**Background**

A toy maker wants a two-channel radio-controlled foam glider for beginners, with electric power to climb. It is thrown by hand, flown over grass and landed on its belly. Beginners turn too hard, land nose first and leave the aircraft on its back, so it must take this and fly again. The transmitter exists and is sold with it.

The maker moulds foams and plastics and also cuts sheet, film and wood. It has printing, painting, electronics assembly and packing lines. Its suppliers cover toolmaking, metal parts, motors, servos, gears, cells, wire, rods, fasteners and adhesives.

**Goals**

- 100,000 aircraft a year.
- 25 minutes in the air on one charge, gliding included, from a 3.7 V supply.
- Gliding speed no more than 8 m/s, so that a child's throw launches it.
- Left, right, climb and descent from the transmitter's two channels at 2.4 GHz, out to 200 m.
- No damage from a 3 g pull-out.
- A nose-first landing on grass at gliding speed must not crush the cell.

**Constraints**

- Ready to fly, it fits a space of 550 mm span, 450 mm length and 130 mm height.
- Flying mass no more than 75 g.
- Charged through a USB-C lead whose plug grip measures up to 12.35 x 6.5 mm. No propeller may turn while the lead is in.
- The cell can be replaced, but only with a tool.
- Dry weather, up to 35 °C.
- Toy safety to EN 71-1 and EN IEC 62115.

## Design

**What a child's throw allows**

1. **Wing area and mass.** I budget 55 g. The pieces come to about 61 g: 30 g of foam, 19 g of bought parts and 12 g of mouldings and board. Leads and glue bring it to about 65 g, or 0.64 N. The wing spans 480 mm with an 83 mm root chord, about 0.036 m². At an estimated lift coefficient of 0.54 the glide is √(2 × 0.64 / (1.225 × 0.036 × 0.54)) = 7.3 m/s. A 400 mm span would glide at about 8 m/s, with nothing in hand.

2. **Foam grade.** The four airframe pieces are solid expanded polypropylene (EPP), which springs back after a knock. They hold about 0.5 litre. At 60 g/l that is 30 g; at 100 g/l it would be 50 g, and the aircraft would pass 75 g.

**Steering without moving surfaces**

3. **Two wing motors.** One nose motor with rudder and elevator servos would also fly. But the motor would meet the ground first, and thin foam would carry hinges and linkages. I use two motors, 81 mm either side of the centre. Together they set the climb, and their difference yaws the aircraft: 0.16 N × 81 mm = 13 mN·m with one at full power and one off. Dihedral of 2.7° and tips raised 36 mm turn yaw into bank.

4. **Propellers.** Each is 46 mm in diameter with 32 mm pitch, pressed straight onto the motor shaft. At 30,000 rpm the pitch speed is 500 × 0.032 = 16 m/s, about twice the glide. The inner tips pass about 40 mm from the pod, which leaves room for the throwing hand. The two are of opposite hand, so their torques cancel at equal power.

5. **Motors.** Each is a 7 x 20 mm brushed coreless motor with its own sleeve bearings.
   - Estimated static thrust is 0.16 N. Its ideal power through this disc is 1.0 W; at 40 percent efficiency that is 2.5 W, or 0.8 mN·m. The motor gives 0.9 rated and 2.5 stalled.
   - Level flight at an assumed lift-to-drag ratio of 5 needs 0.13 N in all, against 0.32 N static. Thrust falls with speed, so what is left for the climb at 7.3 m/s must be measured.
   - Loss at full power is 3.7 V × 1.3 A − 2.8 W = 2 W. The holder therefore leaves 9.5 mm of can open to the slipstream. On a hot day this bare steel reaches about 85 °C and would burn a child, so four ribs of the holder bridge the opening, up to 4 mm apart. A fingertip 8 mm wide sinks 4 − √(4² − 2²) = 0.5 mm between them, and the can lies 1.7 mm down. The ribs are moulded free at the rear, where a finger could spread them, so each end is glued to the cover's spigot beneath it. Flesh pressed hard goes deeper, and the ribs cover about a fifth of the opening, so both the reach of a finger and the can's heat must be tested with them on.

**A wing that takes a pull-out**

6. **Solid section.** At 3 g each half carries 0.96 N, centred 112 mm out: 107 N·mm. A flat 3 mm sheet 80 mm wide would see 107 / 120 = 0.9 MPa, above the foam's roughly 0.7 MPa. The section I choose is 8 mm thick at its crest and 3 mm at the trailing edge. Taken as a bar only 80 x 5 mm, it sees 0.32 MPa. But the upper side is pressed, and there such foam yields at roughly 0.3 MPa, so the spar must help.

7. **Spar.** A 1.5 x 300 mm carbon rod lies in a groove underneath. Its bending stiffness, 120 GPa × 0.25 mm⁴ = 0.03 N·m², is about that of the foam itself. It so takes about half the bending and leaves the foam 0.16 MPa.

**Balance, trim and the nose**

8. **Cell forward.** The 9 g cell sits about 50 mm behind the nose. At the balance point, estimated at 134 mm, it would move the balance aft by 9 × 84 / 61 = 12 mm. The neutral point is estimated at 162 mm.

9. **Tail.** The tailplane spans 186 mm. It sits 3° nose down and the wing 1° nose up; this difference trims the glide. A tenon on the fin passes through the tailplane into the boom and locates both.

10. **Crush length.** A nose landing brings 0.5 × 0.065 × 7.3² = 1.7 J. Stopping in 20 mm means a mean force of about 86 N. With the larger cell of point 12 these become 2.1 J and 107 N. There are 31 mm of solid foam ahead of the cell.

**Reaching the cell, hiding the wires**

11. **Canopy.** A clip would open by hand. One screw instead runs from the belly up a hollow column on the board carrier into the canopy. Below the canopy the cell stands 6.5 mm above the cockpit floor, to be gripped. Four foam ribs hold it.

12. **Supply.** The cell holds 300 mAh and can give 9 A; both motors stalled draw 6.6 A through a 9 A connector. Each motor's 3.3 A stall current passes 4 A contacts. Flying 25 minutes allows 0.3 Ah / 0.42 h = 0.71 A, or 2.6 W. Level flight takes 0.13 N × 7.3 m/s = 0.95 W, or 4.1 W from the cell at 40 percent for the propeller and 58 for the motor; gliding only gives back the climb. A larger cell must also be carried: at 72 g the aircraft glides at 7.7 m/s and takes 4.7 W. The cell must exceed 4.7 × 0.42 / 3.7 = 0.53 Ah, about 7 g more, in a larger well that keeps the foam ahead of it, and the balance be worked out again.

13. **Board.** Radio, controller, charger and motor drivers share one 60 x 20 mm board. Charge socket, switch and lamp face down through the carrier. Voltage from the charging lead holds the cell's switch off, so neither motor can run. A lead without power would leave them live, so one ground contact of the socket is kept apart from the others on the board, and any plug joins them. This grounds the gate of a transistor without which the power switch cannot turn the cell on. The gate is fed through 100 kΩ, so even 1 kΩ of dirt in the contact leaves it at 3.7 × 1 / 101 = 0.04 V, and the transistor is chosen to need at least 0.5 V.

14. **Leads and aerial.** Motor leads run inward in a groove under the wing, down a well and forward through a tunnel to one plug. A fold gives slack to lift the plug out. The aerial is a 31 mm wire, a quarter wave at 2.4 GHz, lying aft under the wing away from the motor leads.

**Making 100,000 a year**

- **Fuselage, wing, tailplane, fin:** beads steamed in closed moulds. This asks for draft, generally 2°, and edges of 3 mm or more. Fuselage wells are cored from above and below and meet inside, so no side cores are needed.
- **Canopy, motor holders, motor covers, board carrier:** injection-moulded ABS, with walls mostly about 1 mm and 0.6° or more of draft on most drawn faces.
- **Propellers:** injection-moulded polypropylene, which bends in a ground strike.
- **Groove tapes:** die-cut PET film.
- **Receiver board:** two-layer FR4, machine-placed and reflowed; switch, motor socket and the charge socket's legs soldered through holes.
- **Bought:** motors, cell, spar, connectors, switch, charge socket and three 1.7 x 5 mm screws.

**Assembly and service**

1. Press each motor into its holder and glue on the cover with a dab, and one more under the end of each rib.
2. Glue spar and nacelles under the wing, lay the leads and tape them in.
3. Solder the board's connectors and switch; screw the board to its carrier.
4. Glue the wing into its saddle, leading the wires forward. Add tailplane, then fin.
5. Glue the carrier in from below. Join the motor plug from above.
6. Push in the cell and join its connector.
7. Press on the propellers, fit the canopy and drive its screw. Check the balance.

The cell changes with one screw. A motor changes after its cover's glue is parted, but the new one must be spliced to the old leads, which run under the glued wing. The board's screws are covered once the carrier is glued in, so a board repair means cutting that joint.

**Check against the brief**

| Target | Verdict |
|---|---|
| 100,000 a year | The processes suit it; cycle times to be tested |
| 550 x 450 x 130 mm | Met: 480 x 385 x 113 mm |
| 75 g | 65 g by estimate, or 72 g with the larger cell, which leaves 3 g for heavier foam and is above my 55 g budget; to be weighed |
| 8 m/s glide | 7.3 m/s worked, 7.7 m/s with the larger cell, but 8.0 m/s in the thinner air of 35 °C; to be tested, and the span must grow if the lift coefficient falls short |
| 25 minutes at 3.7 V | Missed by estimate: 16 minutes; it uses the whole charge, with no reserve; the larger cell's time is to be tested |
| Two-channel control, 200 m | To be tested |
| 3 g pull-out | 0.32 MPa worked, 0.36 MPa with the larger cell, and about half as much with the spar, against roughly 0.3 MPa; to be tested |
| Nose landing | To be tested, as is ending on its back, on canopy, wing tips and any propeller blade that stands upright |
| USB-C plug, propellers stopped | Met by the circuit: the land takes the largest grip, and any plug, with power or without, cuts the cell off from the motors; to be tested on the first boards |
| Cell replaced only with a tool | One screw holds the canopy; that fingers cannot prise up its front edge, about 50 mm from the screw, is to be tested |
| Dry weather, 35 °C | To be tested; an estimated 50 K rise puts the can at 85 °C, close to ABS's limit, and the ribs may make it hotter; if the holder loses its grip, it must be moulded in polycarbonate |
| EN 71-1, EN IEC 62115 | To be tested; the propellers are unguarded, and need rings round them if they can hurt a finger |

Weak spots still open:

- The trim suits foam of about 54 to 66 g/l, so mouldings must be weighed.
- In a landing banked about 15° a propeller touches before the wing tip. If blade or shaft doesn't survive this, the nacelles must sit higher.
- Behind the cell the pod is cut from above and below. The carrier and canopy must bridge this section; its strength under the 107 N of point 10 must be worked out before release.

The model below still lacks the larger cell, with its well and balance. I will not release it until it has them.

design.py (build123d, millimetres) builds the pieces and their assembly, and ends with product, the parts list, where each made piece names the folder of its shop programs. Its other words: bodies: what moves as one, the first standing still; joins: how the copies of a body hold; joints: a tree, each at 0 in the pose drawn; holds_by: the pair that keeps a setting, or hand, or load; stops: copies that meet at the end of a range; cables: drawn only; order: each copy with the way it comes from, and how far; show: about six seconds of the product at work; yearly: how many are made in a year; spec: the ratings, loads, sizes and flows of such a product; drives: what moves each axis; balances: it walks, flies, swims or balances. Part 1 of 2:

FILE: design.py
"""Two-channel radio-controlled foam glider, steered by the difference between two wing motors. x: along the span, y: aft from the nose, z: up from the belly."""

import functools
import math

from build123d import *

SPAN, LENGTH = 480, 385
FOAM_DRAFT, PLASTIC_DRAFT, SHUT_DRAFT = 2, 0.6, 3  # the last where steel shuts on steel
FOAM_EDGE = 3  # trailing edges, the thinnest that beads fill
FOAM_PLAY, GLUE_LINE = 0.3, 0.1  # room round what lies in foam, and glue under it

# Pod and boom, one solid moulding. Guide rows: y, half width, belly, back
BODY = [(0, 1, 16.5, 18.5), (0.5, 2.5, 14, 21), (5, 6, 10, 25.5), (16, 11, 6, 31.5), (34, 16, 2.5, 38.5),
        (58, 19, -0.3, 46), (85, 19.5, 0, 52.5), (115, 19, 2, 57), (152, 18, 6, 58), (194, 16.5, 15, 56),
        (240, 14, 24, 55.5), (288, 12, 30.5, 56), (331, 10, 34, 56), (362, 7, 36.5, 55), (LENGTH, 4.5, 39.5, 53.5)]
FULLNESS = 2.2  # of the sections; 2 is an ellipse
# Wells from above and from below: front, rear, width and height at their blind end
CELL_WELL, PLUG_NEST, LEAD_WELL, WING_WELL = (31.5, 68, 8.6, 14.5), (45, 70, 5.7, 26), (74, 91, 18.6, 15.5), (118, 172, 13.4, 15.5)
LOOP_NOTCH, BOARD_BAY, LEAD_TUNNEL = (66, 76, 10.5, 25.5), (73, 143.3, 21.2, 16.5), (88, 121, 11, 35)
COCKPIT_FRONT, COCKPIT_REAR, COCKPIT_Z, COCKPIT_SLOPE, SILL_Z = 44, 74, 28, 20, 41  # finger room under the canopy
GRIP_RIB_D, GRIP_RIB_PITCH, GRIP_SQUEEZE = 6, 17, 0.4  # four ribs pinch the cell
NEST_X, NOTCH_X = -10.5, -8  # the cell's connector lies beside it, and its leads turn behind
PRY_WIDTH, PRY_LENGTH, PRY_Z = 3, 3, 52  # notch behind the canopy, for the screwdriver's blade

# Sections: shares of the chord, and there the half thickness of tail, wing and blade, and the crest, as shares of their sizes
SHARES = (0.01, 0.04, 0.1, 0.2, 0.33, 0.5, 0.7, 0.88, 1)
TAPERED = (0.24, 0.41, 0.49, 0.5, 0.5, 0.48, 0.43, 0.38, 0.34)
FLAT = (0.33, 0.48, 0.5, 0.5, 0.5, 0.5, 0.5, 0.5, 0.5)
STREAMLINED = (0.16, 0.3, 0.42, 0.49, 0.5, 0.48, 0.41, 0.31, 0.25)
ARCH = (0.06, 0.25, 0.58, 0.88, 1, 0.92, 0.64, 0.26, 0)

# Wing, a solid aerofoil with a flat underside: a crest that stands on a base about the chord.
# Guide rows: x, y and z of the leading edge, y and z of the trailing edge, heights of crest and base
WING = [(0, 112.5, 48.5, 195.5, 47, 5, 3), (32, 113, 50, 197, 48.5, 5, 3), (64, 114.5, 51.5, 198, 50, 5, 3),
        (96, 117, 53, 198.5, 51.5, 5, 3), (126, 119.5, 54.5, 199, 53, 4.7, 3), (152, 122.5, 56, 199, 54.5, 4.3, 3),
        (175, 126, 58, 199, 57, 3.8, 3.1), (194, 131.5, 61.5, 200.5, 60.5, 3.4, 3.2), (210, 139, 66.5, 203.5, 66, 3.2, 3.3),
        (223, 150, 72.5, 208, 72, 2.7, 3.5), (233, 164.5, 78.5, 211.5, 77.5, 2, 3.6), (238, 181, 82.5, 213.5, 81.5, 1.3, 3.6),
        (SPAN / 2, 201, 84.5, 214, 83.5, 0.5, 3.6)]
DIHEDRAL = math.degrees(math.atan2(WING[2][2] - WING[0][2], WING[2][0]))
INCIDENCE = math.degrees(math.atan2(WING[0][2] - WING[0][4], WING[0][3] - WING[0][1]))
BLEND_HEIGHT, BLEND_WIDTH = 2.4, 30  # of the upper surface into the fairing
SADDLE = [(112, 46.4), (196.5, 45)]  # the wing's seat from seam to seam: y, z
KEY_Y, KEY_Z, KEY_LENGTH, KEY_WIDTH = 161, 41, 22, 15.8  # centres the wing in its well
AILERON_INNER, AILERON_OUTER, AILERON_Y, SCRIBE_WIDTH, SCRIBE_DEPTH = 80, 152, 185, 1, 0.3  # dummy aileron
LEAD_Y, GROOVE_WIDTH, GROOVE_DEPTH = 140, 2.6, 1.6
SPAR_Y, SPAR_D, SPAR_LENGTH, SPAR_DEPTH, SPAR_BEND = 145, 1.5, 300, 1.3, 400  # carbon rod
TAPE_X, TAPE_Y, TAPE_Z, TAPE_LENGTH, TAPE_WIDTH, TAPE_THICK = 46, 142, 46.5, 56, 12, 0.05  # z of the underside at the root

# Tailplane. Guide rows: x, y of the leading and trailing edges
TAIL = [(0, 331.5, 384.5), (24, 332, 384.5), (48, 333, 383.5), (66, 334, 382.5), (79, 340, 381.5), (87, 351, 381),
        (91.5, 363, 380.5), (93, 372, 380)]
TAIL_SEAM, TAIL_Z, TAIL_THICK, TAIL_LAND = 331, 47, 4.5, 5.2
TAIL_ANGLE = 3  # nose down, about the middle of its chord; it trims the flying speed
# Fin. Guide rows: z, y of the leading and trailing edges, thickness
FIN = [(51.5, 331.5, 384.5, 10), (54, 331.5, 384, 7), (58, 333, 383.5, 5), (69.5, 338, 381.5, 4.5), (84, 342, 380.5, 4.5),
       (96.5, 346, 380.5, 4), (105.5, 349.5, 382.5, 4), (109.5, 351, 384, 4), (112.5, 377, LENGTH, 3.5)]
TENON_Y, TENON_Z, TENON_LENGTH, TENON_WIDTH = 347, 40.5, 18, 5

# Canopy, a shell that lies in a rebate. Its seam from the side: y, z
SEAM = [(26.5, 40), (30, 35), (38, 29.5), (50, 26.5), (66, 25.5), (80, 28), (89.5, 35), (94.5, 45), (96.5, 57)]
CANOPY_WALL = 1
# One screw draws its rim onto the foam, from the belly, up a hollow column of the board carrier
COLUMN_Y, COLUMN_TOP, COLUMN_BORE, COLUMN_FLOOR, COLUMN_CUP = 78, 42.5, 4.4, 1.2, 1.2

# Drives
MOTOR_X, MOTOR_Z, NACELLE_Y, PROPELLER_Y = 81, 44.5, 114, 110
MOTOR_D, MOTOR_LENGTH, BOSS_D, BOSS_HEIGHT, SHAFT_D, SHAFT_OUT = 7, 20, 2.6, 0.5, 1, 5  # 720 coreless motor
CAN_WALL, END_CAP, MAGNET_D, MAGNET_LENGTH, CUP_D, CUP_WALL = 0.3, 2.5, 4.6, 13, 6.1, 0.6
MOTOR_PRESS, SLIT = 0.1, 1.5  # the slit nose springs onto the can
SHAFT_PRESS = 0.09  # on three lands in the hub's bore
HOLDER_NOSE_D, HOLDER_WAIST_D, HOLDER_D, HOLDER_CONE, HOLDER_LENGTH = 8.8, 10.9, 11.3, 6, 20
LIP, SEAT_LENGTH, HOLDER_WALL = 0.5, 5, 1
RING_LENGTH, SPINE_Z = 7.5, 2.4  # behind the ring a spine and four ribs are left, and the slipstream cools the can between them
GUARD_RIB, GUARD_STEP = 1.2, 50  # the ribs' width, and degrees from one to the next; they keep fingers off the hot can
FLANGE_WIDTH, FLANGE_LENGTH, FLANGE_THICK, FLANGE_TOP, WEB = 12, 11.5, 1.25, 7.6, 2.5
COVER_D, COVER_LENGTH, SPIGOT, GLUE_GAP, LEAD_SLOT, LEAD_SLOT_END = 10.2, 10, 3, 0.03, 2.4, 7.5
PROPELLER_D, LEFT_BLADE_ANGLE, HUB_D, HUB_FRONT, HUB_REAR = 46, 20, 3.8, 2, 2.8
PITCH, ROOT_ANGLE, BLADE_EDGE, HUB_BORE_DEPTH = 32, 38, 0.55, 3.8
# Blade. Guide rows: radius, chord, thickness
BLADE = [(1, 2.6, 1.3), (4, 4.4, 1.15), (8.5, 5.4, 1), (13.5, 6.4, 0.95), (18, 7, 0.9), (21, 6, 0.85), (22.5, 4, 0.8),
         (PROPELLER_D / 2, 2, 0.75)]

# Receiver; places on the board count from its origin
BOARD_Y, BOARD_Z, BOARD_FRONT, BOARD_REAR, BOARD_WIDTH, BOARD_THICK, BOARD_CORNER = 117.5, 11.7, -35, 25, 20, 0.8, 1.5
SCREW_X, SCREW_Y, SCREW_HOLE = 7.3, -8, 2.1
SCREW_D, SCREW_PITCH, SCREW_LENGTH, HEAD_D, HEAD_HEIGHT = 1.7, 0.55, 5, 3.2, 1.1
MOTOR_SOCKET_Y, CHARGE_SOCKET_Y, SWITCH_Y = -31.3, SCREW_Y, 0.5
CELL_PADS_AT, CELL_PAD_PITCH, CELL_PAD_HOLE = (7.9, -30.6), 4.6, 1.15
LAMP_AT, AERIAL_AT, AERIAL_LENGTH, AERIAL_D = (-7.7, 6.4), (-5.5, 22), 31, 0.6
# Motor connector: KK 254, four ways
KK_PITCH, KK_PIN, KK_HOLE, KK_PIN_TOP, PIN_TAIL, CONTACT_PRESS = 2.54, 0.64, 1.19, 10.7, 3.4, 0.04
KK_BASE, KK_LOCK, KK_PLUG = (10.2, 5.8, 3.2), (7.6, 0.9, 11.7), (10.7, 4.8, 12.7)  # width, depth, height
# Charge socket: USB Type-C, upright. Shell, mouth and tongue; legs; the room that a plug's overmould may take
USB_SHELL, USB_MOUTH, USB_TONGUE, USB_LEGS = (3.16, 8.94, 9.3), (2.56, 8.34, 6.2), (0.7, 6.69, 4.45), (4.3, 4.8)
USB_LEG_HOLE, USB_PEGS, USB_PEG_HOLE, USB_OVERMOULD, PIN_D = 0.7, 7.5, 0.7, (6.5, 12.35), 0.5
SWITCH_LENGTH, SWITCH_WIDTH, SWITCH_HEIGHT, KNOB, KNOB_HEIGHT, THROW = 8.6, 4.3, 4.7, 2, 4, 2  # OS102011 slide switch
SWITCH_PITCH, SWITCH_LUGS, SWITCH_HOLE, LUG_HOLE = 2, 8.2, 0.8, 1.5
CARRIER_WIDTH, CARRIER_CORNER, CARRIER_WALL = 30, 6.5, 1
SHOULDER_Z, SHOULDER_SLOPE = 9.8, 5.7  # the flat seat round the bay, on which the carrier's rim is glued
POST_D, PILOT_D, PILOT_DEPTH, REST_WIDTH = 3.6, 1.4, 7, 7
SWITCH_WINDOW, LAMP_WINDOW = (9, 4.5), 2.5

# Supply
CELL_LENGTH, CELL_WIDTH, CELL_THICK, CELL_SEAL = 35, 20, 7.5, 4
# Cell connector: BT2.0, on a flying lead
BT_WIDTH, BT_THICK, BT_BODY, BT_NOSE, BT_WALL, BT_KEY, BT_PITCH, BT_PIN = 6, 3, 8, 5, 0.5, 0.8, 2, 1
LEAD_D, CELL_LEAD_D, CELL_LOOP_Z = 1, 1.4, 37.5
FOLD_FRONT, FOLD_REAR = 100, 107  # the motor leads' slack in the tunnel; it lets their plug be lifted out of the cockpit
VOLTS, MOTOR_AMPS, STALL_AMPS = 3.7, 1.3, 3.3

UNDERSIDES = [Pos(0, TAPE_Y, TAPE_Z) * Rot(-INCIDENCE, -side * DIHEDRAL, 0) for side in (1, -1)]
NACELLES = [Pos(side * MOTOR_X, NACELLE_Y, MOTOR_Z) for side in (1, -1)]
TAIL_MIDDLE = (TAIL_SEAM + LENGTH) / 2
BOARD = Pos(0, BOARD_Y, BOARD_Z + BOARD_THICK) * Rot(0, 180, 0)  # parts side down
BOARD_BACK = BOARD_Z + BOARD_THICK
CELL_AT = Vector(0, (CELL_WELL[0] + CELL_WELL[1]) / 2, CELL_WELL[3])
CELL_PLUG_AT = Vector(NEST_X, (PLUG_NEST[0] + PLUG_NEST[1]) / 2, PLUG_NEST[3] + BT_THICK / 2)
COVER_BORE = HOLDER_D / 2 - HOLDER_WALL


def fair(rows, steps=3):
    """Stations on the cubic B-splines that the rows guide, so many to a row."""
    beyond = lambda a, b: [2 * u - v for u, v in zip(a, b)]
    guide = [beyond(*rows[:2]), *rows, beyond(*rows[:-3:-1])]
    stations = []
    for k in range(len(rows) - 1):
        for t in (i / steps for i in range(steps)):
            weights = ((1 - t) ** 3, 3 * t ** 3 - 6 * t * t + 4, 3 * t * (1 + t - t * t) + 1, t ** 3)
            stations.append([sum(w * v for w, v in zip(weights, column)) / 6 for column in zip(*guide[k:k + 4])])
    return [*stations, rows[-1]]


def oval(y, half, belly, back):
    """A section of the fuselage."""
    full = lambda v: math.copysign(abs(round(v, 9)) ** (2 / FULLNESS), v)
    turns = [k * math.tau / 16 for k in range(16)]
    points = [Vector(half * full(math.sin(t)), y, (back + belly - (back - belly) * full(math.cos(t))) / 2) for t in turns]
    return Face(Wire([Edge.make_spline(points, periodic=True, parameters=list(range(17)))]))


def aerofoil(nose, tail, up, thick, halves, edge, crest=0):
    """A section from nose to tail, with a round trailing edge of that thickness; a crest raises only the upper side."""
    nose, tail, up = Vector(nose), Vector(tail), Vector(up)
    heel = tail - (tail - nose).normalized() * edge / 2
    blunt = edge / 2 - halves[-1] * thick
    contour = lambda side, rise: [nose + (heel - nose) * share + up * (rise * arch + side * (half * thick + blunt * share ** 3))
                                  for share, half, arch in zip(SHARES, halves, ARCH)]
    upper, lower, steps = contour(1, crest), contour(-1, 0), [math.sqrt(share) for share in SHARES]
    spline = Edge.make_spline([*upper[::-1], nose, *lower], parameters=[*(-s for s in steps[::-1]), 0, *steps])
    return Face(Wire([spline, Edge.make_three_point_arc(lower[-1], tail, upper[-1])]))


def pocket(plane, width, length, corner, depth, draft=FOAM_DRAFT):
    """A block with round corners that has these sizes on the plane; a positive draft narrows it away from there."""
    with BuildPart() as block:
        with BuildSketch(plane):
            RectangleRounded(width, length, corner)
        extrude(amount=depth, taper=draft)
    return block.part


def level(y, z, x=0):
    return Plane(origin=(x, y, z))


@functools.cache
def skin():
    """The fuselage's whole outside, from which canopy, fairings and board carrier are cut."""
    with BuildPart() as body:
        loft([oval(*station) for station in fair(BODY)])
    return body.part


@functools.cache
def lining(wall):
    """The pod, one wall under its skin."""
    stations = [s for s in fair(BODY) if SEAM[0][0] - 15 < s[0] < BOARD_BAY[1] + 30]
    with BuildPart() as body:
        loft([oval(y, half - wall, belly + wall, back - wall) for y, half, belly, back in stations])
    return body.part


def across(profile, reach=25):
    """A side view drawn out from the centre plane past both flanks."""
    with BuildPart() as block:
        with BuildSketch(Plane.YZ):
            add(profile)
        extrude(amount=reach, both=True)
    return block.part


def above(curve, lean=FOAM_DRAFT):
    """All that lies above a curve in the side view; a positive lean parts its ends upward."""
    (front, low), (rear, high) = curve[0], curve[-1]
    slope = math.tan(math.radians(lean))
    with BuildSketch() as room:
        with BuildLine():
            Spline(*curve) if len(curve) > 2 else Line(*curve)
            Polyline(curve[-1], (rear + (80 - high) * slope, 80), (front - (80 - low) * slope, 80), curve[0])
        make_face()
    return room.sketch


def tail_height(y, rise=0):
    """The tailplane's chord, or a line that much above it."""
    return TAIL_Z + rise + (y - TAIL_MIDDLE) * math.tan(math.radians(TAIL_ANGLE))


def tail_profile(floor, top=30):
    """The boom's end between two heights above the tailplane's chord."""
    seam = lambda rise: TAIL_SEAM - rise * math.tan(math.radians(FOAM_DRAFT))
    corners = ((seam(floor), floor), (LENGTH + 5, floor), (LENGTH + 5, top), (seam(top), top))
    with BuildSketch() as profile:
        Polygon(*((y, tail_height(y, rise)) for y, rise in corners), align=None)
    return profile.sketch


def fin_tenon(play=0, top=TAIL_Z + TAIL_LAND):
    return pocket(level(TENON_Y, TENON_Z - play), TENON_WIDTH + play, TENON_LENGTH + play, 2, top - TENON_Z + play, -FOAM_DRAFT)


def well(front, rear, width, end, way=1, x=0, draft=FOAM_DRAFT):
    """A room that widens from its blind end out through the back (way 1) or the belly (way -1)."""
    return pocket(level((front + rear) / 2, end, x), width, rear - front, min(2, width / 5), way * 45, -draft)


def cell_well():
    """The cell stands on edge in it, free all round but for four ribs, which leave it room to swell."""
    with BuildPart() as room:
        add(well(*CELL_WELL, draft=FOAM_DRAFT / 2))
        with BuildSketch(level(CELL_AT.Y - CELL_SEAL / 2, CELL_AT.Z)):
            with GridLocations(CELL_THICK - 2 * GRIP_SQUEEZE + GRIP_RIB_D, GRIP_RIB_PITCH, 2, 2):
                Circle(GRIP_RIB_D / 2)
        extrude(amount=50, taper=FOAM_DRAFT / 2, mode=Mode.SUBTRACT)
    return room.part


def carrier_outline(play=0, glue=0):
    """The board bay with the carrier's rim round it, up to the shoulder; its round corners set the carrier in the belly."""
    front, rear, _, roof = BOARD_BAY
    middle, length = (front + rear) / 2, rear - front + 2 * (CARRIER_WALL + play)
    with BuildPart() as block:
        add(pocket(level(middle, roof), CARRIER_WIDTH + 2 * play, length, CARRIER_CORNER + play, -roof - 3, -FOAM_DRAFT / 2))
        split(bisect_by=Plane(Pos(0, middle, SHOULDER_Z + glue) * Rot(SHOULDER_SLOPE, 0, 0)), keep=Keep.BOTTOM)
    return block.part


def upper_seats():
    """The canopy's rebate, the cockpit with its sills, the notch, the wing's saddle, and the tailplane's seat."""
    with BuildPart() as rebate:
        add(across(above(SEAM)))
        add(lining(CANOPY_WALL + FOAM_PLAY), mode=Mode.SUBTRACT)
    return [rebate.part, across(above([(COCKPIT_FRONT, COCKPIT_Z), (COCKPIT_REAR, COCKPIT_Z)], COCKPIT_SLOPE)),
            across(above([(COCKPIT_REAR, SILL_Z), (LEAD_WELL[1] + 2, SILL_Z)])),
            pocket(level(SEAM[-1][0], PRY_Z), PRY_WIDTH, PRY_LENGTH, 0.5, 10, -FOAM_DRAFT),
            across(above(SADDLE)), across(tail_profile(-TAIL_LAND / 2 - GLUE_LINE))]


def upper_wells():
    """For the cell, its plug, the leads to the board, the motor leads and aerial under the wing, and the fin's tenon."""
    return [cell_well(), well(*PLUG_NEST, x=NEST_X), well(*LOOP_NOTCH, x=NOTCH_X),
            *(well(*sizes, draft=SHUT_DRAFT) for sizes in (LEAD_WELL, WING_WELL)), fin_tenon(FOAM_PLAY)]


def carrier_rebate():
    return carrier_outline(FOAM_PLAY, GLUE_LINE)


def lower_wells():
    return [well(*BOARD_BAY, way=-1), well(*LEAD_TUNNEL, way=-1)]


def make_fuselage():
    with BuildPart() as fuselage:
        add(skin())
        for room in (*upper_seats(), carrier_rebate(), *upper_wells(), *lower_wells()):
            add(room, mode=Mode.SUBTRACT)
    return fuselage.part


def underside(x, y):
    """The height of the wing's flat underside."""
    return TAPE_Z + abs(x) * math.tan(math.radians(DIHEDRAL)) - (y - TAPE_Y) * math.tan(math.radians(INCIDENCE))


def spar_path():
    """The rod is sprung to the dihedral as it is laid in its groove."""
    with BuildLine(Plane.XZ.offset(-SPAR_Y)) as path:
        FilletPolyline(*((x, underside(x, SPAR_Y) + SPAR_DEPTH) for x in (-SPAR_LENGTH / 2, 0, SPAR_LENGTH / 2)), radius=SPAR_BEND)
    return path.wire()


def spar_groove():
    path, width = spar_path(), SPAR_D + GLUE_LINE
    with BuildPart() as groove:
        with BuildSketch(Plane(origin=path @ 0, x_dir=(0, 1, 0), z_dir=(path % 0) * math.copysign(1, (path % 0).X))):
            with Locations((0, -2)):
                SlotCenterToCenter(4, width, rotation=90)
        sweep(path=path)
    return groove.part


def aileron_scribes(panel):
    """The dummy aileron's outline, sunk into the upper surface."""
    length, chord = AILERON_OUTER - AILERON_INNER, 40
    with BuildPart() as scribes:
        with BuildSketch(level(AILERON_Y + chord / 2, 51, AILERON_INNER + length / 2)):
            Rectangle(length + SCRIBE_WIDTH, chord + SCRIBE_WIDTH)
            Rectangle(length - SCRIBE_WIDTH, chord - SCRIBE_WIDTH, mode=Mode.SUBTRACT)
        extrude(amount=12)
        add(panel.moved(Pos(0, 0, -SCRIBE_DEPTH)), mode=Mode.SUBTRACT)
    return scribes.part


def wing_section(x, y0, z0, y1, z1, crest, base):
    """Toward the root the upper surface rises and blends into the fairing."""
    swell = BLEND_HEIGHT * max(0, 1 - x / BLEND_WIDTH) ** 2
    return aerofoil((x, y0, z0), (x, y1, z1), (0, 0, 1), base, FLAT, base, crest + swell)


def wing_outside():
    """Both panels, the fairing that carries the fuselage's back across them, and the key."""
    with BuildPart() as panel:
        loft([wing_section(*station) for station in fair(WING)])
        add(aileron_scribes(panel.part), mode=Mode.SUBTRACT)
    with BuildPart() as fairing:
        add(skin())
        add(across(above(SADDLE, -FOAM_DRAFT / 2)), mode=Mode.INTERSECT)
    with BuildPart() as wing:
        add(panel.part)
        mirror(about=Plane.YZ)
        add([fairing.part, pocket(level(KEY_Y, KEY_Z), KEY_WIDTH, KEY_LENGTH, 3, 7, -SHUT_DRAFT)])
    return wing.part


def wing_pockets():
    """Under the wing: seats for the holders' flanges, and grooves for leads and spar."""
    seat = Plane(NACELLES[0] * Pos(0, HOLDER_LENGTH, FLANGE_TOP) * Rot(PLASTIC_DRAFT, 0, 0) * Pos(0, -FLANGE_LENGTH / 2))
    with BuildPart() as pockets:
        with BuildSketch(seat):
            Rectangle(FLANGE_WIDTH + FOAM_PLAY, FLANGE_LENGTH + FOAM_PLAY)
        extrude(amount=-3, taper=-FOAM_DRAFT)
        with BuildSketch(Plane.XZ.offset(-LEAD_Y)):
            end = MOTOR_X + 2
            root, tip = (underside(x, LEAD_Y) + GROOVE_DEPTH for x in (0, end))
            Polygon((0, root), (0, root - 4), (end, tip - 4), (end, tip), align=None)
        extrude(amount=GROOVE_WIDTH / 2, both=True)
        mirror(about=Plane.YZ)
        add(spar_groove())
    return pockets.part


def make_wing():
    with BuildPart() as wing:
        add(wing_outside())
        add(wing_pockets(), mode=Mode.SUBTRACT)
    return wing.part


def boom_slice(floor, top=30):
    with BuildPart() as part:
        add(across(tail_profile(floor, top)))
        add(skin(), mode=Mode.INTERSECT)
    return part.part


def tailplane_outside():
    """Both halves, and the flat land that lies between boom and fin."""
    with BuildPart() as tailplane:
        loft([aerofoil((x, y0, tail_height(y0)), (x, y1, tail_height(y1)), (0, 0, 1), TAIL_THICK, TAPERED, FOAM_EDGE) for x, y0, y1 in fair(TAIL)])
        mirror(about=Plane.YZ)
        add(boom_slice(-TAIL_LAND / 2, TAIL_LAND / 2))
    return tailplane.part


def make_tailplane():
    with BuildPart() as tailplane:
        add(tailplane_outside())
        add(fin_tenon(FOAM_PLAY), mode=Mode.SUBTRACT)
    return tailplane.part


def make_fin():
    with BuildPart() as fin:
        add(boom_slice(TAIL_LAND / 2))
        loft([aerofoil((0, y0, z), (0, y1, z), (1, 0, 0), thick, TAPERED, FOAM_EDGE) for z, y0, y1, thick in fair(FIN, 6)])
        add(fin_tenon(top=FIN[0][0] - 1))
    return fin.part


def canopy_hollow():
    """The canopy's inside, round the boss that its screw goes into."""
    foot = level(COLUMN_Y, COLUMN_TOP)
    with BuildPart() as room:
        add(lining(CANOPY_WALL))
        with BuildSketch(foot):
            Circle(POST_D / 2)
        extrude(amount=12, taper=-PLASTIC_DRAFT, mode=Mode.SUBTRACT)
        with BuildSketch(foot):
            Circle(PILOT_D / 2)
        extrude(amount=PILOT_DEPTH)
    return room.part


def make_canopy():
    with BuildPart() as canopy:
        add(across(above(SEAM)))
        add(canopy_hollow(), mode=Mode.SUBTRACT)
        add(skin(), mode=Mode.INTERSECT)
    return canopy.part


def holder_slit():
    with BuildPart() as slit:
        with BuildSketch(Plane.XZ.offset(-RING_LENGTH)):
            Rectangle(SLIT, HOLDER_D, align=(Align.CENTER, Align.MAX))
        extrude(amount=RING_LENGTH + 1, taper=-SHUT_DRAFT)
    return slit.part


def holder_cutaway():
    """All below the spine, from the ring to the rear end, but for the ribs; none stands over the slit."""
    with BuildPart() as room:
        with BuildSketch(Plane.XZ.offset(-RING_LENGTH)), Locations((0, SPINE_Z)):
            Rectangle(HOLDER_D + 3, HOLDER_D, align=(Align.CENTER, Align.MAX))
        extrude(amount=RING_LENGTH - HOLDER_LENGTH, taper=-SHUT_DRAFT)
        with BuildSketch(Plane.XZ.offset(-RING_LENGTH)), PolarLocations(HOLDER_WAIST_D / 2, 4, -90 - 1.5 * GUARD_STEP, 4 * GUARD_STEP):
            Rectangle(2.6 * HOLDER_WALL, GUARD_RIB)
        extrude(amount=RING_LENGTH - HOLDER_LENGTH, taper=PLASTIC_DRAFT, mode=Mode.SUBTRACT)
    return room.part


def make_motor_holder():
    seat = (MOTOR_D - MOTOR_PRESS) / 2
    rear = Plane.XZ.offset(-HOLDER_LENGTH)
    with BuildPart() as holder:
        with BuildSketch(Plane.XY):
            Polygon((seat - LIP, 0), (HOLDER_NOSE_D / 2, 0), (HOLDER_WAIST_D / 2, HOLDER_CONE), (HOLDER_D / 2, HOLDER_LENGTH),
                    (COVER_BORE + 0.3, HOLDER_LENGTH), (COVER_BORE, HOLDER_LENGTH - 0.3),
                    (HOLDER_WAIST_D / 2 - HOLDER_WALL, LIP + SEAT_LENGTH + 1.5), (seat, LIP + SEAT_LENGTH), (seat, LIP),
                    (seat - LIP, LIP), align=None)
        revolve(axis=Axis.Y)
        with BuildSketch(rear):  # glue flange on its web
            with Locations((0, FLANGE_TOP)):
                Rectangle(FLANGE_WIDTH, FLANGE_THICK, align=(Align.CENTER, Align.MAX))
                Rectangle(WEB, FLANGE_TOP - COVER_BORE - 0.4, align=(Align.CENTER, Align.MAX))
        extrude(amount=FLANGE_LENGTH, taper=PLASTIC_DRAFT)
        with BuildSketch(rear):  # key for the cover's slot
            with Locations((0, COVER_BORE)):
                Rectangle(LEAD_SLOT - 0.5, 1.4)
        extrude(amount=HOLDER_LENGTH - HOLDER_CONE, taper=-PLASTIC_DRAFT)
        add(holder_cutaway(), mode=Mode.SUBTRACT)
        add(holder_slit(), mode=Mode.SUBTRACT)
    return holder.part


def cover_bore():
    """The cover's inside: it centres the motor's end and stops it on a shoulder."""
    can, end = MOTOR_D / 2 + 0.05, LIP + MOTOR_LENGTH - HOLDER_LENGTH
    with BuildPart() as bore:
        with BuildSketch(Plane.XY):
            Polygon((0, -SPIGOT), (can + 0.3, -SPIGOT), (can + 0.03, 0.3 - SPIGOT), (can, end + 0.1), (can - 0.5, end + 0.1),
                    (can - 0.65, COVER_LENGTH * 0.55), (1.1, COVER_LENGTH - 1.4), (0, COVER_LENGTH - 1.1), align=None)
        revolve(axis=Axis.Y)
    return bore.part


def lead_slot():
    with BuildPart() as slot:
        with BuildSketch(Plane.XZ.offset(-LEAD_SLOT_END)):
            Rectangle(LEAD_SLOT - 0.2, HOLDER_D, align=(Align.CENTER, Align.MIN))
        extrude(amount=LEAD_SLOT_END + SPIGOT + 1, taper=-PLASTIC_DRAFT)
    return slot.part


def cover_outside():
    spigot = COVER_BORE - GLUE_GAP
    with BuildPart() as cone:
        with BuildSketch(Plane.XY):
            with BuildLine():
                Polyline((0, COVER_LENGTH), (0, -SPIGOT), (spigot - 0.35, -SPIGOT), (spigot - 0.05, 0.3 - SPIGOT), (spigot, 0), (COVER_D / 2, 0))
                Bezier((COVER_D / 2, 0), (COVER_D / 2 - 1.3, COVER_LENGTH * 0.4), (3.3, COVER_LENGTH), (0, COVER_LENGTH))
            make_face()
        revolve(axis=Axis.Y)
    return cone.part


def make_motor_cover():
    with BuildPart() as cover:
        add(cover_outside())
        add(cover_bore(), mode=Mode.SUBTRACT)
        add(lead_slot(), mode=Mode.SUBTRACT)
    return cover.part


def blade_angle(radius):
    return min(math.degrees(math.atan(PITCH / (math.tau * radius))), ROOT_ANGLE)


def blade_stations():
    return fair([(radius, chord, thick, blade_angle(radius)) for radius, chord, thick in BLADE])


def propeller(hand):
    """Two blades along x that pull toward -y; hand 1 turns clockwise seen from behind."""
    sections = []
    for radius, chord, thick, angle in blade_stations():
        ahead = Vector(0, 0, hand).rotate(Axis.X, hand * angle)
        front = Vector(0, -1, 0).rotate(Axis.X, hand * angle)
        middle = Vector(radius, 0, 0)
        sections.append(aerofoil(middle + ahead * chord / 2, middle - ahead * chord / 2, front, thick, STREAMLINED, BLADE_EDGE))
    bore = (SHAFT_D - SHAFT_PRESS) / 2
    with BuildPart() as screw:
        blade = loft(sections)
        add(blade.rotate(Axis.Y, 180))
        with BuildSketch(Plane.YZ):  # hub
            with BuildLine():
                Polyline((-HUB_FRONT, 0), (-HUB_FRONT, HUB_D / 2 - 0.05), (0, HUB_D / 2), (HUB_REAR, HUB_D / 2 - 0.05), (HUB_REAR, 0), close=True)
            make_face()
            fillet(vertices().group_by(Axis.X)[0].sort_by(Axis.Y)[-1], 0.7)
        revolve(axis=Axis.Y)
        with BuildSketch(Plane.XZ.offset(-HUB_REAR)):  # bore with three lands
            Circle(SHAFT_D / 2 + 0.03)
            RegularPolygon(bore, 3, major_radius=False, mode=Mode.INTERSECT)
        extrude(amount=HUB_BORE_DEPTH, mode=Mode.SUBTRACT)
        with BuildSketch(Plane.YZ):  # lead-in
            Polygon((HUB_REAR, 0), (HUB_REAR, bore + 0.3), (HUB_REAR - bore - 0.3, 0), align=None)
        revolve(axis=Axis.Y, mode=Mode.SUBTRACT)
    return screw.part


def make_left_propeller():
    return propeller(1)


def make_right_propeller():
    return propeller(-1)


def make_motor_stator():
    """Can, magnet, sleeve bearings and brush cap; the front face is at y = 0."""
    can, inside, sleeve = MOTOR_D / 2, MOTOR_D / 2 - CAN_WALL, SHAFT_D / 2 + 0.02
    with BuildPart() as stator:
        with BuildSketch(Plane.XY):
            Polygon((sleeve, -BOSS_HEIGHT), (BOSS_D / 2, -BOSS_HEIGHT), (BOSS_D / 2, 0), (can - 0.2, 0), (can, 0.2), (can, MOTOR_LENGTH),
                    (0, MOTOR_LENGTH), (0, MOTOR_LENGTH - 1), (1, MOTOR_LENGTH - 1), (1, MOTOR_LENGTH - END_CAP),
                    (inside, MOTOR_LENGTH - END_CAP), (inside, 1), (MAGNET_D / 2, 1), (MAGNET_D / 2, 1 + MAGNET_LENGTH),
                    (1, 1 + MAGNET_LENGTH), (1, 2.4 + MAGNET_LENGTH), (sleeve, 2.4 + MAGNET_LENGTH), align=None)
        revolve(axis=Axis.Y)
    return stator.part


def make_motor_rotor():
    """Shaft, cup winding and commutator."""
    tip, disc = -BOSS_HEIGHT - SHAFT_OUT, 2.45 + MAGNET_LENGTH
    with BuildPart() as rotor:
        with BuildSketch(Plane.XY):
            Polygon((0, tip), (SHAFT_D / 2 - 0.1, tip), (SHAFT_D / 2, tip + 0.1), (SHAFT_D / 2, disc), (CUP_D / 2 - CUP_WALL, disc),
                    (CUP_D / 2 - CUP_WALL, 1.8), (CUP_D / 2, 1.8), (CUP_D / 2, disc + 1.3), (0.8, disc + 1.3),
                    (0.8, MOTOR_LENGTH - 1.05), (0, MOTOR_LENGTH - 1.05), align=None)
        revolve(axis=Axis.Y)
    return rotor.part


def make_wing_spar():
    path = spar_path()
    with BuildPart() as spar:
        with BuildSketch(Plane(origin=path @ 0.001, z_dir=path % 0)):
            Circle(SPAR_D / 2)
        sweep(path=path.trim(0.001, 0.999))
    return spar.part


def make_groove_tape():
    with BuildPart() as tape:
        with BuildSketch():
            RectangleRounded(TAPE_LENGTH, TAPE_WIDTH, 2)
        extrude(amount=TAPE_THICK)
    return tape.part


def carrier_column():
    """It rises to the canopy's boss, which a cup on its top centres."""
    radius = COLUMN_BORE / 2 + CARRIER_WALL
    foot = radius + (COLUMN_TOP + COLUMN_CUP + 2) * math.tan(math.radians(PLASTIC_DRAFT))
    with BuildPart() as column:
        with BuildSketch(Plane.XZ.offset(-COLUMN_Y)):
            Polygon((0, -2), (foot, -2), (radius, COLUMN_TOP + COLUMN_CUP), (POST_D / 2 + 0.7, COLUMN_TOP + COLUMN_CUP),
                    (POST_D / 2 + 0.15, COLUMN_TOP), (0, COLUMN_TOP), align=None)
        revolve(axis=Axis((0, COLUMN_Y, 0), (0, 0, 1)))
    return column.part


def carrier_recesses():
    """What is sunk from outside: the way for screw and driver up the column, and a land round the charge socket for any USB plug."""
    mouth = BOARD_Z - USB_SHELL[2]
    with BuildPart() as rooms:
        with BuildSketch(level(COLUMN_Y, COLUMN_TOP - COLUMN_FLOOR)):
            Circle(COLUMN_BORE / 2)
        extrude(amount=-COLUMN_TOP - 2, taper=-PLASTIC_DRAFT)
        add(pocket(level(BOARD_Y + CHARGE_SOCKET_Y, mouth + 0.2), *(size + 0.6 for size in USB_OVERMOULD), 1.5, -4, -FOAM_DRAFT))
    return rooms.part


def carrier_stock():
    """The carrier before it is trimmed to the belly: a pan with the column, two posts, a rest under each end of the board, and windows."""
    under_board, port = level(BOARD_Y, BOARD_Z), BOARD_Y + CHARGE_SOCKET_Y
    land = BOARD_Z - USB_SHELL[2] + 0.2 + CARRIER_WALL
    front, rear, width, roof = BOARD_BAY
    with BuildPart() as room:
        add(pocket(level((front + rear) / 2, roof), width, rear - front, 2, -roof, PLASTIC_DRAFT))
        add(lining(CARRIER_WALL), mode=Mode.INTERSECT)
    with BuildPart() as stock:
        add(carrier_outline())
        add(room.part, mode=Mode.SUBTRACT)
        add([carrier_column(), pocket(level(port, land), *(size + 2.6 for size in USB_OVERMOULD), 2.5, -4, -FOAM_DRAFT)])
        with BuildSketch(under_board):
            with Locations((0, SCREW_Y)), GridLocations(2 * SCREW_X, 0, 2, 1):
                Circle(POST_D / 2)
            with Locations((0, BOARD_FRONT + CARRIER_WALL), (0, BOARD_REAR - CARRIER_WALL)):
                Rectangle(REST_WIDTH, CARRIER_WALL)
        extrude(amount=-BOARD_Z - 1, taper=-PLASTIC_DRAFT)
        with BuildSketch(under_board):  # pilot holes
            with Locations((0, SCREW_Y)), GridLocations(2 * SCREW_X, 0, 2, 1):
                Circle(PILOT_D / 2)
        extrude(amount=-PILOT_DEPTH, mode=Mode.SUBTRACT)
        with BuildSketch(level(COLUMN_Y, COLUMN_TOP)):
            Circle(SCREW_HOLE / 2)
        extrude(amount=-2 * COLUMN_FLOOR, mode=Mode.SUBTRACT)
        with BuildSketch(level(BOARD_Y, -1)):  # windows for socket, switch and lamp
            with Locations((0, CHARGE_SOCKET_Y)):
                SlotOverall(USB_SHELL[1] + 0.6, USB_SHELL[0] + 0.6, rotation=90)
            with Locations((0, SWITCH_Y)):
                RectangleRounded(*SWITCH_WINDOW, 1)
            with Locations((-LAMP_AT[0], LAMP_AT[1])):
                Circle(LAMP_WINDOW / 2)
        extrude(amount=9, taper=-PLASTIC_DRAFT, mode=Mode.SUBTRACT)
    return stock.part


def make_board_carrier():
    with BuildPart() as carrier:
        add(carrier_stock())
        add(carrier_recesses(), mode=Mode.SUBTRACT)
        add(skin(), mode=Mode.INTERSECT)
    return carrier.part


def make_receiver_board():
    with BuildPart() as board:
        with BuildSketch():
            with Locations((0, (BOARD_FRONT + BOARD_REAR) / 2)):
                RectangleRounded(BOARD_WIDTH, BOARD_REAR - BOARD_FRONT, BOARD_CORNER)
            with Locations((0, SCREW_Y)), GridLocations(2 * SCREW_X, 0, 2, 1):
                Circle(SCREW_HOLE / 2, mode=Mode.SUBTRACT)
            with Locations((0, MOTOR_SOCKET_Y)), GridLocations(KK_PITCH, 0, 4, 1):
                Circle(KK_HOLE / 2, mode=Mode.SUBTRACT)
            with Locations(CELL_PADS_AT), GridLocations(0, CELL_PAD_PITCH, 1, 2):
                Circle(CELL_PAD_HOLE / 2, mode=Mode.SUBTRACT)
            with Locations((0, CHARGE_SOCKET_Y)):
                with GridLocations(*USB_LEGS, 2, 2):
                    Circle(USB_LEG_HOLE / 2, mode=Mode.SUBTRACT)
                with GridLocations(0, USB_PEGS, 1, 2):
                    Circle(USB_PEG_HOLE / 2, mode=Mode.SUBTRACT)
            with Locations((0, SWITCH_Y)):
                with GridLocations(SWITCH_PITCH, 0, 3, 1):
                    Circle(SWITCH_HOLE / 2, mode=Mode.SUBTRACT)
                with GridLocations(SWITCH_LUGS, 0, 2, 1):
                    Circle(LUG_HOLE / 2, mode=Mode.SUBTRACT)
            with Locations(AERIAL_AT):
                Circle(AERIAL_D / 2, mode=Mode.SUBTRACT)
        extrude(amount=BOARD_THICK)
    return board.part


def make_motor_socket():
    """An upright header with its friction lock, which also keys it; the middle of its pin row is the origin, on the board."""
    with BuildPart() as header:
        with BuildSketch():
            Rectangle(*KK_BASE[:2])
        extrude(amount=KK_BASE[2])
        with BuildSketch(), Locations((0, (KK_LOCK[1] - KK_BASE[1]) / 2)):
            Rectangle(*KK_LOCK[:2])
        extrude(amount=KK_LOCK[2])
        with BuildSketch(Plane.XY.offset(-PIN_TAIL)), GridLocations(KK_PITCH, 0, 4, 1):
            Rectangle(KK_PIN, KK_PIN)
        extrude(amount=PIN_TAIL + KK_PIN_TOP)
    return header.part


def make_motor_plug():
    """The crimp housing as mated, with a polarising rib on each side of the header's lock."""
    back = KK_LOCK[1] - KK_BASE[1] / 2
    with BuildPart() as housing:
        with BuildSketch(Plane.XY.offset(KK_BASE[2])):
            with Locations((0, back)):
                Rectangle(*KK_PLUG[:2], align=(Align.CENTER, Align.MIN))
                with GridLocations(KK_LOCK[0] + 1.2, 0, 2, 1):
                    Rectangle(1, KK_LOCK[1], align=(Align.CENTER, Align.MAX))
        extrude(amount=KK_PLUG[2])
        with BuildSketch(), GridLocations(KK_PITCH, 0, 4, 1):
            Rectangle(KK_PIN - CONTACT_PRESS, KK_PIN - CONTACT_PRESS)
        extrude(amount=KK_PIN_TOP + 0.5, mode=Mode.SUBTRACT)
    return housing.part


def make_charge_socket():
    """Shell, tongue and the four legs that go through the board."""
    floor = Plane.XY.offset(USB_SHELL[2] - USB_MOUTH[2])
    with BuildPart() as receptacle:
        with BuildSketch():
            SlotOverall(USB_SHELL[1], USB_SHELL[0], rotation=90)
        extrude(amount=USB_SHELL[2])
        with BuildSketch():
            Rectangle(USB_LEGS[0] + 2 * PIN_D, USB_LEGS[1] + 2 * PIN_D)
        extrude(amount=1)
        with BuildSketch(floor):
            SlotOverall(USB_MOUTH[1], USB_MOUTH[0], rotation=90)
        extrude(amount=USB_MOUTH[2], mode=Mode.SUBTRACT)
        with BuildSketch(floor):
            Rectangle(*USB_TONGUE[:2])
        extrude(amount=USB_TONGUE[2])
        with BuildSketch(), GridLocations(*USB_LEGS, 2, 2):
            Circle(PIN_D / 2)
        extrude(amount=-1.2)
    return receptacle.part


def cell_plug_nose():
    """Two cut corners key it; the contacts run in its bores."""
    with BuildPart() as nose:
        with BuildSketch(Plane.XZ) as section:
            Rectangle(BT_WIDTH - 2 * BT_WALL, BT_THICK - 2 * BT_WALL)
            chamfer(section.vertices().group_by(Axis.Y)[-1], BT_KEY)
            with GridLocations(BT_PITCH, 0, 2, 1):
                Circle(BT_PIN / 2, mode=Mode.SUBTRACT)
        extrude(amount=BT_NOSE)
    return nose.part


def make_cell_plug():
    """On the cell's leads; the two halves meet at y = 0."""
    with BuildPart() as plug:
        with BuildSketch(Plane.XZ):
            RectangleRounded(BT_WIDTH, BT_THICK, BT_WALL)
        extrude(amount=-BT_BODY)
        add(cell_plug_nose())
    return plug.part


def make_cell_socket():
    with BuildPart() as socket:
        with BuildSketch(Plane.XZ):
            RectangleRounded(BT_WIDTH, BT_THICK, BT_WALL)
        extrude(amount=BT_BODY)
        add(cell_plug_nose(), mode=Mode.SUBTRACT)
    return socket.part


def make_power_switch():
    with BuildPart() as case:
        with BuildSketch():
            Rectangle(SWITCH_LENGTH, SWITCH_WIDTH)
        extrude(amount=SWITCH_HEIGHT)
        with BuildSketch(Plane.XY.offset(SWITCH_HEIGHT / 2)):
            Rectangle(KNOB + THROW, KNOB + 0.1)
        extrude(amount=SWITCH_HEIGHT, mode=Mode.SUBTRACT)
        with BuildSketch():
            with GridLocations(SWITCH_PITCH, 0, 3, 1):
                Circle(PIN_D / 2)
            with GridLocations(SWITCH_LUGS, 0, 2, 1):
                Rectangle(0.4, 1.2)
        extrude(amount=-PIN_TAIL)
    return case.part


def make_switch_knob():
    with BuildPart() as knob:
        with BuildSketch(Plane.XY.offset(SWITCH_HEIGHT / 2)):
            Rectangle(KNOB, KNOB)
        extrude(amount=SWITCH_HEIGHT / 2 + KNOB_HEIGHT)
        chamfer(edges().group_by(Axis.Z)[-1], 0.2)
    return knob.part


def make_board_screw():
    """Pan-head thread-forming screw for plastics, with a blunt tip."""
    with BuildPart() as screw:
        with BuildSketch(Plane.XZ):
            Polygon((0, -SCREW_LENGTH), (SCREW_D / 2 - 0.25, -SCREW_LENGTH), (SCREW_D / 2, 0.5 - SCREW_LENGTH), (SCREW_D / 2, 0),
                    (HEAD_D / 2, 0), (HEAD_D / 2, HEAD_HEIGHT - 0.4), (HEAD_D / 2 - 0.5, HEAD_HEIGHT), (0, HEAD_HEIGHT), align=None)
        revolve(axis=Axis.Z)
        with BuildSketch(Plane.XY.offset(HEAD_HEIGHT)):
            Rectangle(1.7, 0.4)
            Rectangle(0.4, 1.7)
        extrude(amount=-0.7, mode=Mode.SUBTRACT)
    return screw.part


def make_cell():
    """752035 pouch, standing on its edge, with its protection board folded onto the sealed end."""
    with BuildPart() as cell:
        with BuildSketch(Plane.XZ.offset(CELL_LENGTH / 2)), Locations((0, CELL_WIDTH / 2)):
            RectangleRounded(CELL_THICK, CELL_WIDTH, 1.5)
        extrude(amount=CELL_SEAL - CELL_LENGTH)
        with BuildSketch(Plane.XZ.offset(-CELL_LENGTH / 2)), Locations((0, CELL_WIDTH / 2)):
            RectangleRounded(CELL_THICK - 2.5, CELL_WIDTH - 2, 1)
        extrude(amount=CELL_SEAL)
    return cell.part


def on_parts_side(y):
    return BOARD * Pos(0, y, BOARD_THICK)


def on_back(y):
    return Pos(0, BOARD_Y + y, BOARD_BACK)


def cable(d, colour, *points):
    return {"d": d, "finish": f"{colour} plastic", "through": [["airframe", list(at), list(way)] for at, way in points]}


def motor_lead(side, pin, colour):
    """From the brush cap up through the cover's slot, inward in the wing's groove, down its well and, folded once, through the tunnel to pin 1 to 4."""
    bend, stagger = 3.2 * LEAD_D, LEAD_D / 2 if pin > 2 else -LEAD_D / 2
    x, y = side * (MOTOR_X + stagger), LEAD_Y + stagger
    groove = lambda at: underside(at, y) + GROOVE_DEPTH / 2
    drop, pin_x, pin_y, top = side * (1.5 + stagger), (pin - 2.5) * KK_PITCH, BOARD_Y + MOTOR_SOCKET_Y, BOARD_BACK + KK_BASE[2] + KK_PLUG[2]
    run, inward = top + bend + 1, (-side, 0, 0)
    fold = [(FOLD_FRONT, run - 4 * bend, AHEAD), (FOLD_FRONT - bend, run - 3 * bend, UP), (FOLD_FRONT, run - 2 * bend, AFT),
            (FOLD_REAR, run - 2 * bend, AFT), (FOLD_REAR + bend, run - bend, UP), (FOLD_REAR, run, AHEAD)]
    return cable(LEAD_D, colour,
                 ((x, NACELLE_Y + LIP + MOTOR_LENGTH, MOTOR_Z), AFT), ((x, y - bend, MOTOR_Z), AFT), ((x, y, MOTOR_Z + bend), UP),
                 ((x - side * bend, y, groove(x - side * bend)), inward), ((side * TAPE_X, y, groove(TAPE_X)), inward),
                 ((drop + side * bend, y, groove(drop + side * bend)), inward), ((drop, y, groove(drop) - bend), DOWN),
                 ((pin_x, LEAD_TUNNEL[1] + 5, run), AHEAD), *(((pin_x, along, height), way) for along, height, way in fold),
                 ((pin_x, pin_y + bend + 1, run), AHEAD), ((pin_x, pin_y, top), DOWN))


def cell_lead(side, colour):
    """From the protection board round to the cell's plug, which lies beside the cell."""
    end = CELL_AT + (0, CELL_LENGTH / 2, CELL_WIDTH - 3 + side * BT_PITCH / 2)
    plug = CELL_PLUG_AT + (side * BT_PITCH / 2, BT_BODY, 0)
    chord = Vector(plug.X - end.X, 0, plug.Z - end.Z)
    return cable(CELL_LEAD_D, colour, (end, AFT), (end + chord / 2 + (0, chord.length / 2, 0), chord.normalized()), (plug, AHEAD))


def flying_lead(side, colour):
    """From the cell's socket back over it and down to the board; this loop lets the connector be lifted out of the cockpit."""
    socket = CELL_PLUG_AT + (side * BT_PITCH / 2, -BT_BODY, 0)
    pad = Vector(-CELL_PADS_AT[0], BOARD_Y + CELL_PADS_AT[1] + side * CELL_PAD_PITCH / 2, BOARD_BACK)
    chord, bend = Vector(3, 0, CELL_LOOP_Z - socket.Z), 6 * CELL_LEAD_D
    return cable(CELL_LEAD_D, colour, (socket, AHEAD), (socket + chord / 2 - (0, chord.length / 2, 0), chord.normalized()), (socket + chord, AFT),
                 ((socket.X + chord.X, pad.Y - bend, CELL_LOOP_Z), AFT), ((pad.X, pad.Y, CELL_LOOP_Z - bend), DOWN), (pad, DOWN))


def aerial():
    """A quarter wave of wire that lies aft along the floor of the wing's well, far from leads and spar; its end is free."""
    foot = Vector(-AERIAL_AT[0], BOARD_Y + AERIAL_AT[1], BOARD_BACK)
    rise = WING_WELL[3] + 1.5 - BOARD_BACK
    return cable(AERIAL_D, "grey", (foot, UP), (foot + (0, rise, rise), AFT), (foot + (0, AERIAL_LENGTH - rise * (math.pi / 2 - 1), rise), AFT))


def nacelle_steps(n):
    return [{"put": [f"Motor holder-{n}"]},
            {"put": [f"Motor stator-{n}", f"Motor rotor-{n}"], "from": [0, 1, 0], "travel": 30},
            {"put": [f"Motor cover-{n}"], "from": [0, 1, 0], "travel": 10}]

if __name__ == "__main__":
    holder, cover, stator, rotor = make_motor_holder(), make_motor_cover(), make_motor_stator(), make_motor_rotor()
    tape, screw = make_groove_tape(), make_board_screw()
    assembly = Compound(children=[
        make_fuselage(),  # Fuselage-1
        make_wing(),  # Wing-1
        make_tailplane(),  # Tailplane-1
        make_fin(),  # Fin-1
        make_canopy(),  # Canopy-1
        make_wing_spar(),  # Wing spar-1
        *[place * Pos(side * TAPE_X, 0, -TAPE_THICK) * tape for place, side in zip(UNDERSIDES, (1, -1))],  # Groove tape
        *[place * holder for place in NACELLES],  # Motor holder
        *[place * Pos(0, HOLDER_LENGTH, 0) * cover for place in NACELLES],  # Motor cover
        *[place * Pos(0, LIP, 0) * stator for place in NACELLES],  # Motor stator
        *[place * Pos(0, LIP, 0) * rotor for place in NACELLES],  # Motor rotor
        Pos(MOTOR_X, PROPELLER_Y, MOTOR_Z) * Rot(0, -LEFT_BLADE_ANGLE, 0) * make_left_propeller(),  # Left propeller-1
        Pos(-MOTOR_X, PROPELLER_Y, MOTOR_Z) * make_right_propeller(),  # Right propeller-1
        make_board_carrier(),  # Board carrier-1
        BOARD * make_receiver_board(),  # Receiver board-1
        *[Pos(side * SCREW_X, 0, 0) * on_back(SCREW_Y) * screw for side in (1, -1)],  # Board screw
        Pos(0, COLUMN_Y, COLUMN_TOP - COLUMN_FLOOR) * Rot(180, 0, 0) * screw,  # Board screw-3
        on_parts_side(SWITCH_Y) * make_power_switch(),  # Power switch-1
        on_parts_side(SWITCH_Y) * Pos(THROW / 2, 0, 0) * make_switch_knob(),  # Switch knob-1
        on_parts_side(CHARGE_SOCKET_Y) * make_charge_socket(),  # Charge socket-1
        on_back(MOTOR_SOCKET_Y) * make_motor_socket(),  # Motor socket-1
        on_back(MOTOR_SOCKET_Y) * make_motor_plug(),  # Motor plug-1
        Pos(CELL_PLUG_AT) * make_cell_socket(),  # Cell socket-1
        Pos(CELL_PLUG_AT) * make_cell_plug(),  # Cell plug-1
        Pos(CELL_AT) * make_cell(),  # Cell-1
    ])

UP, DOWN, AFT, AHEAD = [0, 0, 1], [0, 0, -1], [0, 1, 0], [0, -1, 0]
MOTOR = "brushed coreless DC motor 720, 7 x 20 mm, 3.7 V 1.3 A, 45000 rpm, sold as a CW and CCW pair"
SWITCH = "slide switch SPDT OS102011MS2Q, with detent"
TORQUE, STALL_TORQUE, RPM = 0.0009, 0.0025, 30000  # N m, and under load

product = {
    "name": "Radio-controlled toy glider, twin-motor fixed-wing aircraft",
    "yearly": 100000,
    "balances": True,
    "pieces": {
        "Fuselage": {"folder": "fuselage", "material": "foam", "finish": "white plastic"},
        "Wing": {"folder": "wing", "material": "foam", "finish": "white plastic"},
        "Tailplane": {"folder": "tailplane", "material": "foam", "finish": "white plastic"},
        "Fin": {"folder": "fin", "material": "foam", "finish": "white plastic"},
        "Canopy": {"folder": "canopy", "material": "ABS", "finish": "black plastic"},
        "Motor holder": {"folder": "motor_holder", "material": "ABS", "finish": "white plastic"},
        "Motor cover": {"folder": "motor_cover", "material": "ABS", "finish": "white plastic"},
        "Left propeller": {"folder": "left_propeller", "material": "PP", "finish": "black plastic"},
        "Right propeller": {"folder": "right_propeller", "material": "PP", "finish": "black plastic"},
        "Board carrier": {"folder": "board_carrier", "material": "ABS", "finish": "white plastic"},
        "Receiver board": {"folder": "receiver_board", "material": "FR4", "finish": "green plastic"},
        "Groove tape": {"folder": "groove_tape", "material": "PET", "finish": "white plastic"},
        "Motor stator": {"bought": MOTOR, "finish": "steel", "material": "steel", "grams": 2.4},
        "Motor rotor": {"bought": MOTOR, "finish": "steel", "material": "steel", "grams": 0.6},
        "Wing spar": {"bought": "pultruded carbon rod 1.5 x 300", "finish": "black plastic", "material": "carbon fibre", "grams": 0.8},
        # Two leads: its own protection board reads the thermistor, and cuts off at a short circuit, overcharge or deep discharge
        "Cell": {"bought": "LiPo battery 752035, 3.7 V 0.3 Ah 30C, with protection board and thermistor", "finish": "aluminium", "grams": 9},
        "Cell socket": {"bought": "BT2.0 connector, pin half, 9 A", "finish": "white plastic", "material": "PA6", "grams": 0.3},
        "Cell plug": {"bought": "BT2.0 connector, sleeve half, 9 A", "finish": "white plastic", "material": "PA6", "grams": 0.3},
        "Motor socket": {"bought": "KK 254 header 22-27-2041, 4 A", "finish": "white plastic", "material": "PA6", "grams": 0.5},
        "Motor plug": {"bought": "KK 254 plug 22-01-3047, 4 A", "finish": "white plastic", "material": "PA6", "grams": 0.7},
        "Charge socket": {"bought": "USB-C receptacle GT-USB-7051, upright, 9.3 high, 3 A", "finish": "steel", "material": "steel", "grams": 0.7},
        "Power switch": {"bought": SWITCH, "finish": "steel", "grams": 0.4},
        "Switch knob": {"bought": SWITCH, "finish": "black plastic", "grams": 0.05},
        "Board screw": {"bought": "thread-forming screw for plastics PB 1.7 x 5, pan head, cross recess", "finish": "zinc steel", "material": "steel",
                        "grams": 0.13, "threads": [{"male": True, "d": SCREW_D, "pitch": -SCREW_PITCH, "from": [0, 0, 0], "to": [0, 0, -SCREW_LENGTH]}]},
    },
    "bodies": {
        "airframe": ["Fuselage-1"],
        "left rotor": ["Motor rotor-1", "Left propeller-1"],
        "right rotor": ["Motor rotor-2", "Right propeller-1"],
        "knob": ["Switch knob-1"],
    },
    "joins": [  # glue is an elastic contact glue for primed EPP; the tape holds by its own adhesive
        *([copy, "Fuselage-1", "glue"] for copy in ("Wing-1", "Tailplane-1", "Fin-1", "Board carrier-1")),
        *([copy, "Wing-1", "glue"] for copy in ("Wing spar-1", "Motor holder-1", "Motor holder-2", "Groove tape-1", "Groove tape-2")),
        *([copy, "Receiver board-1", "solder"] for copy in ("Power switch-1", "Charge socket-1", "Motor socket-1")),
        *([f"Motor stator-{n}", f"Motor holder-{n}", "press"] for n in (1, 2)),
        *([f"Motor cover-{n}", f"Motor holder-{n}", "glue"] for n in (1, 2)),  # a dab, and one under each rib's end, parted to change the motor
        ["Left propeller-1", "Motor rotor-1", "press"], ["Right propeller-1", "Motor rotor-2", "press"],
        ["Cell plug-1", "Cell socket-1", "press"], ["Motor plug-1", "Motor socket-1", "press"],  # held by their friction locks
        ["Fin-1", "Tailplane-1", "glue"],
        ["Cell-1", "Fuselage-1", "clamp"], ["Cell socket-1", "Fuselage-1", "clamp"],  # pinched by the foam: between its ribs, and the walls of the nest
    ],
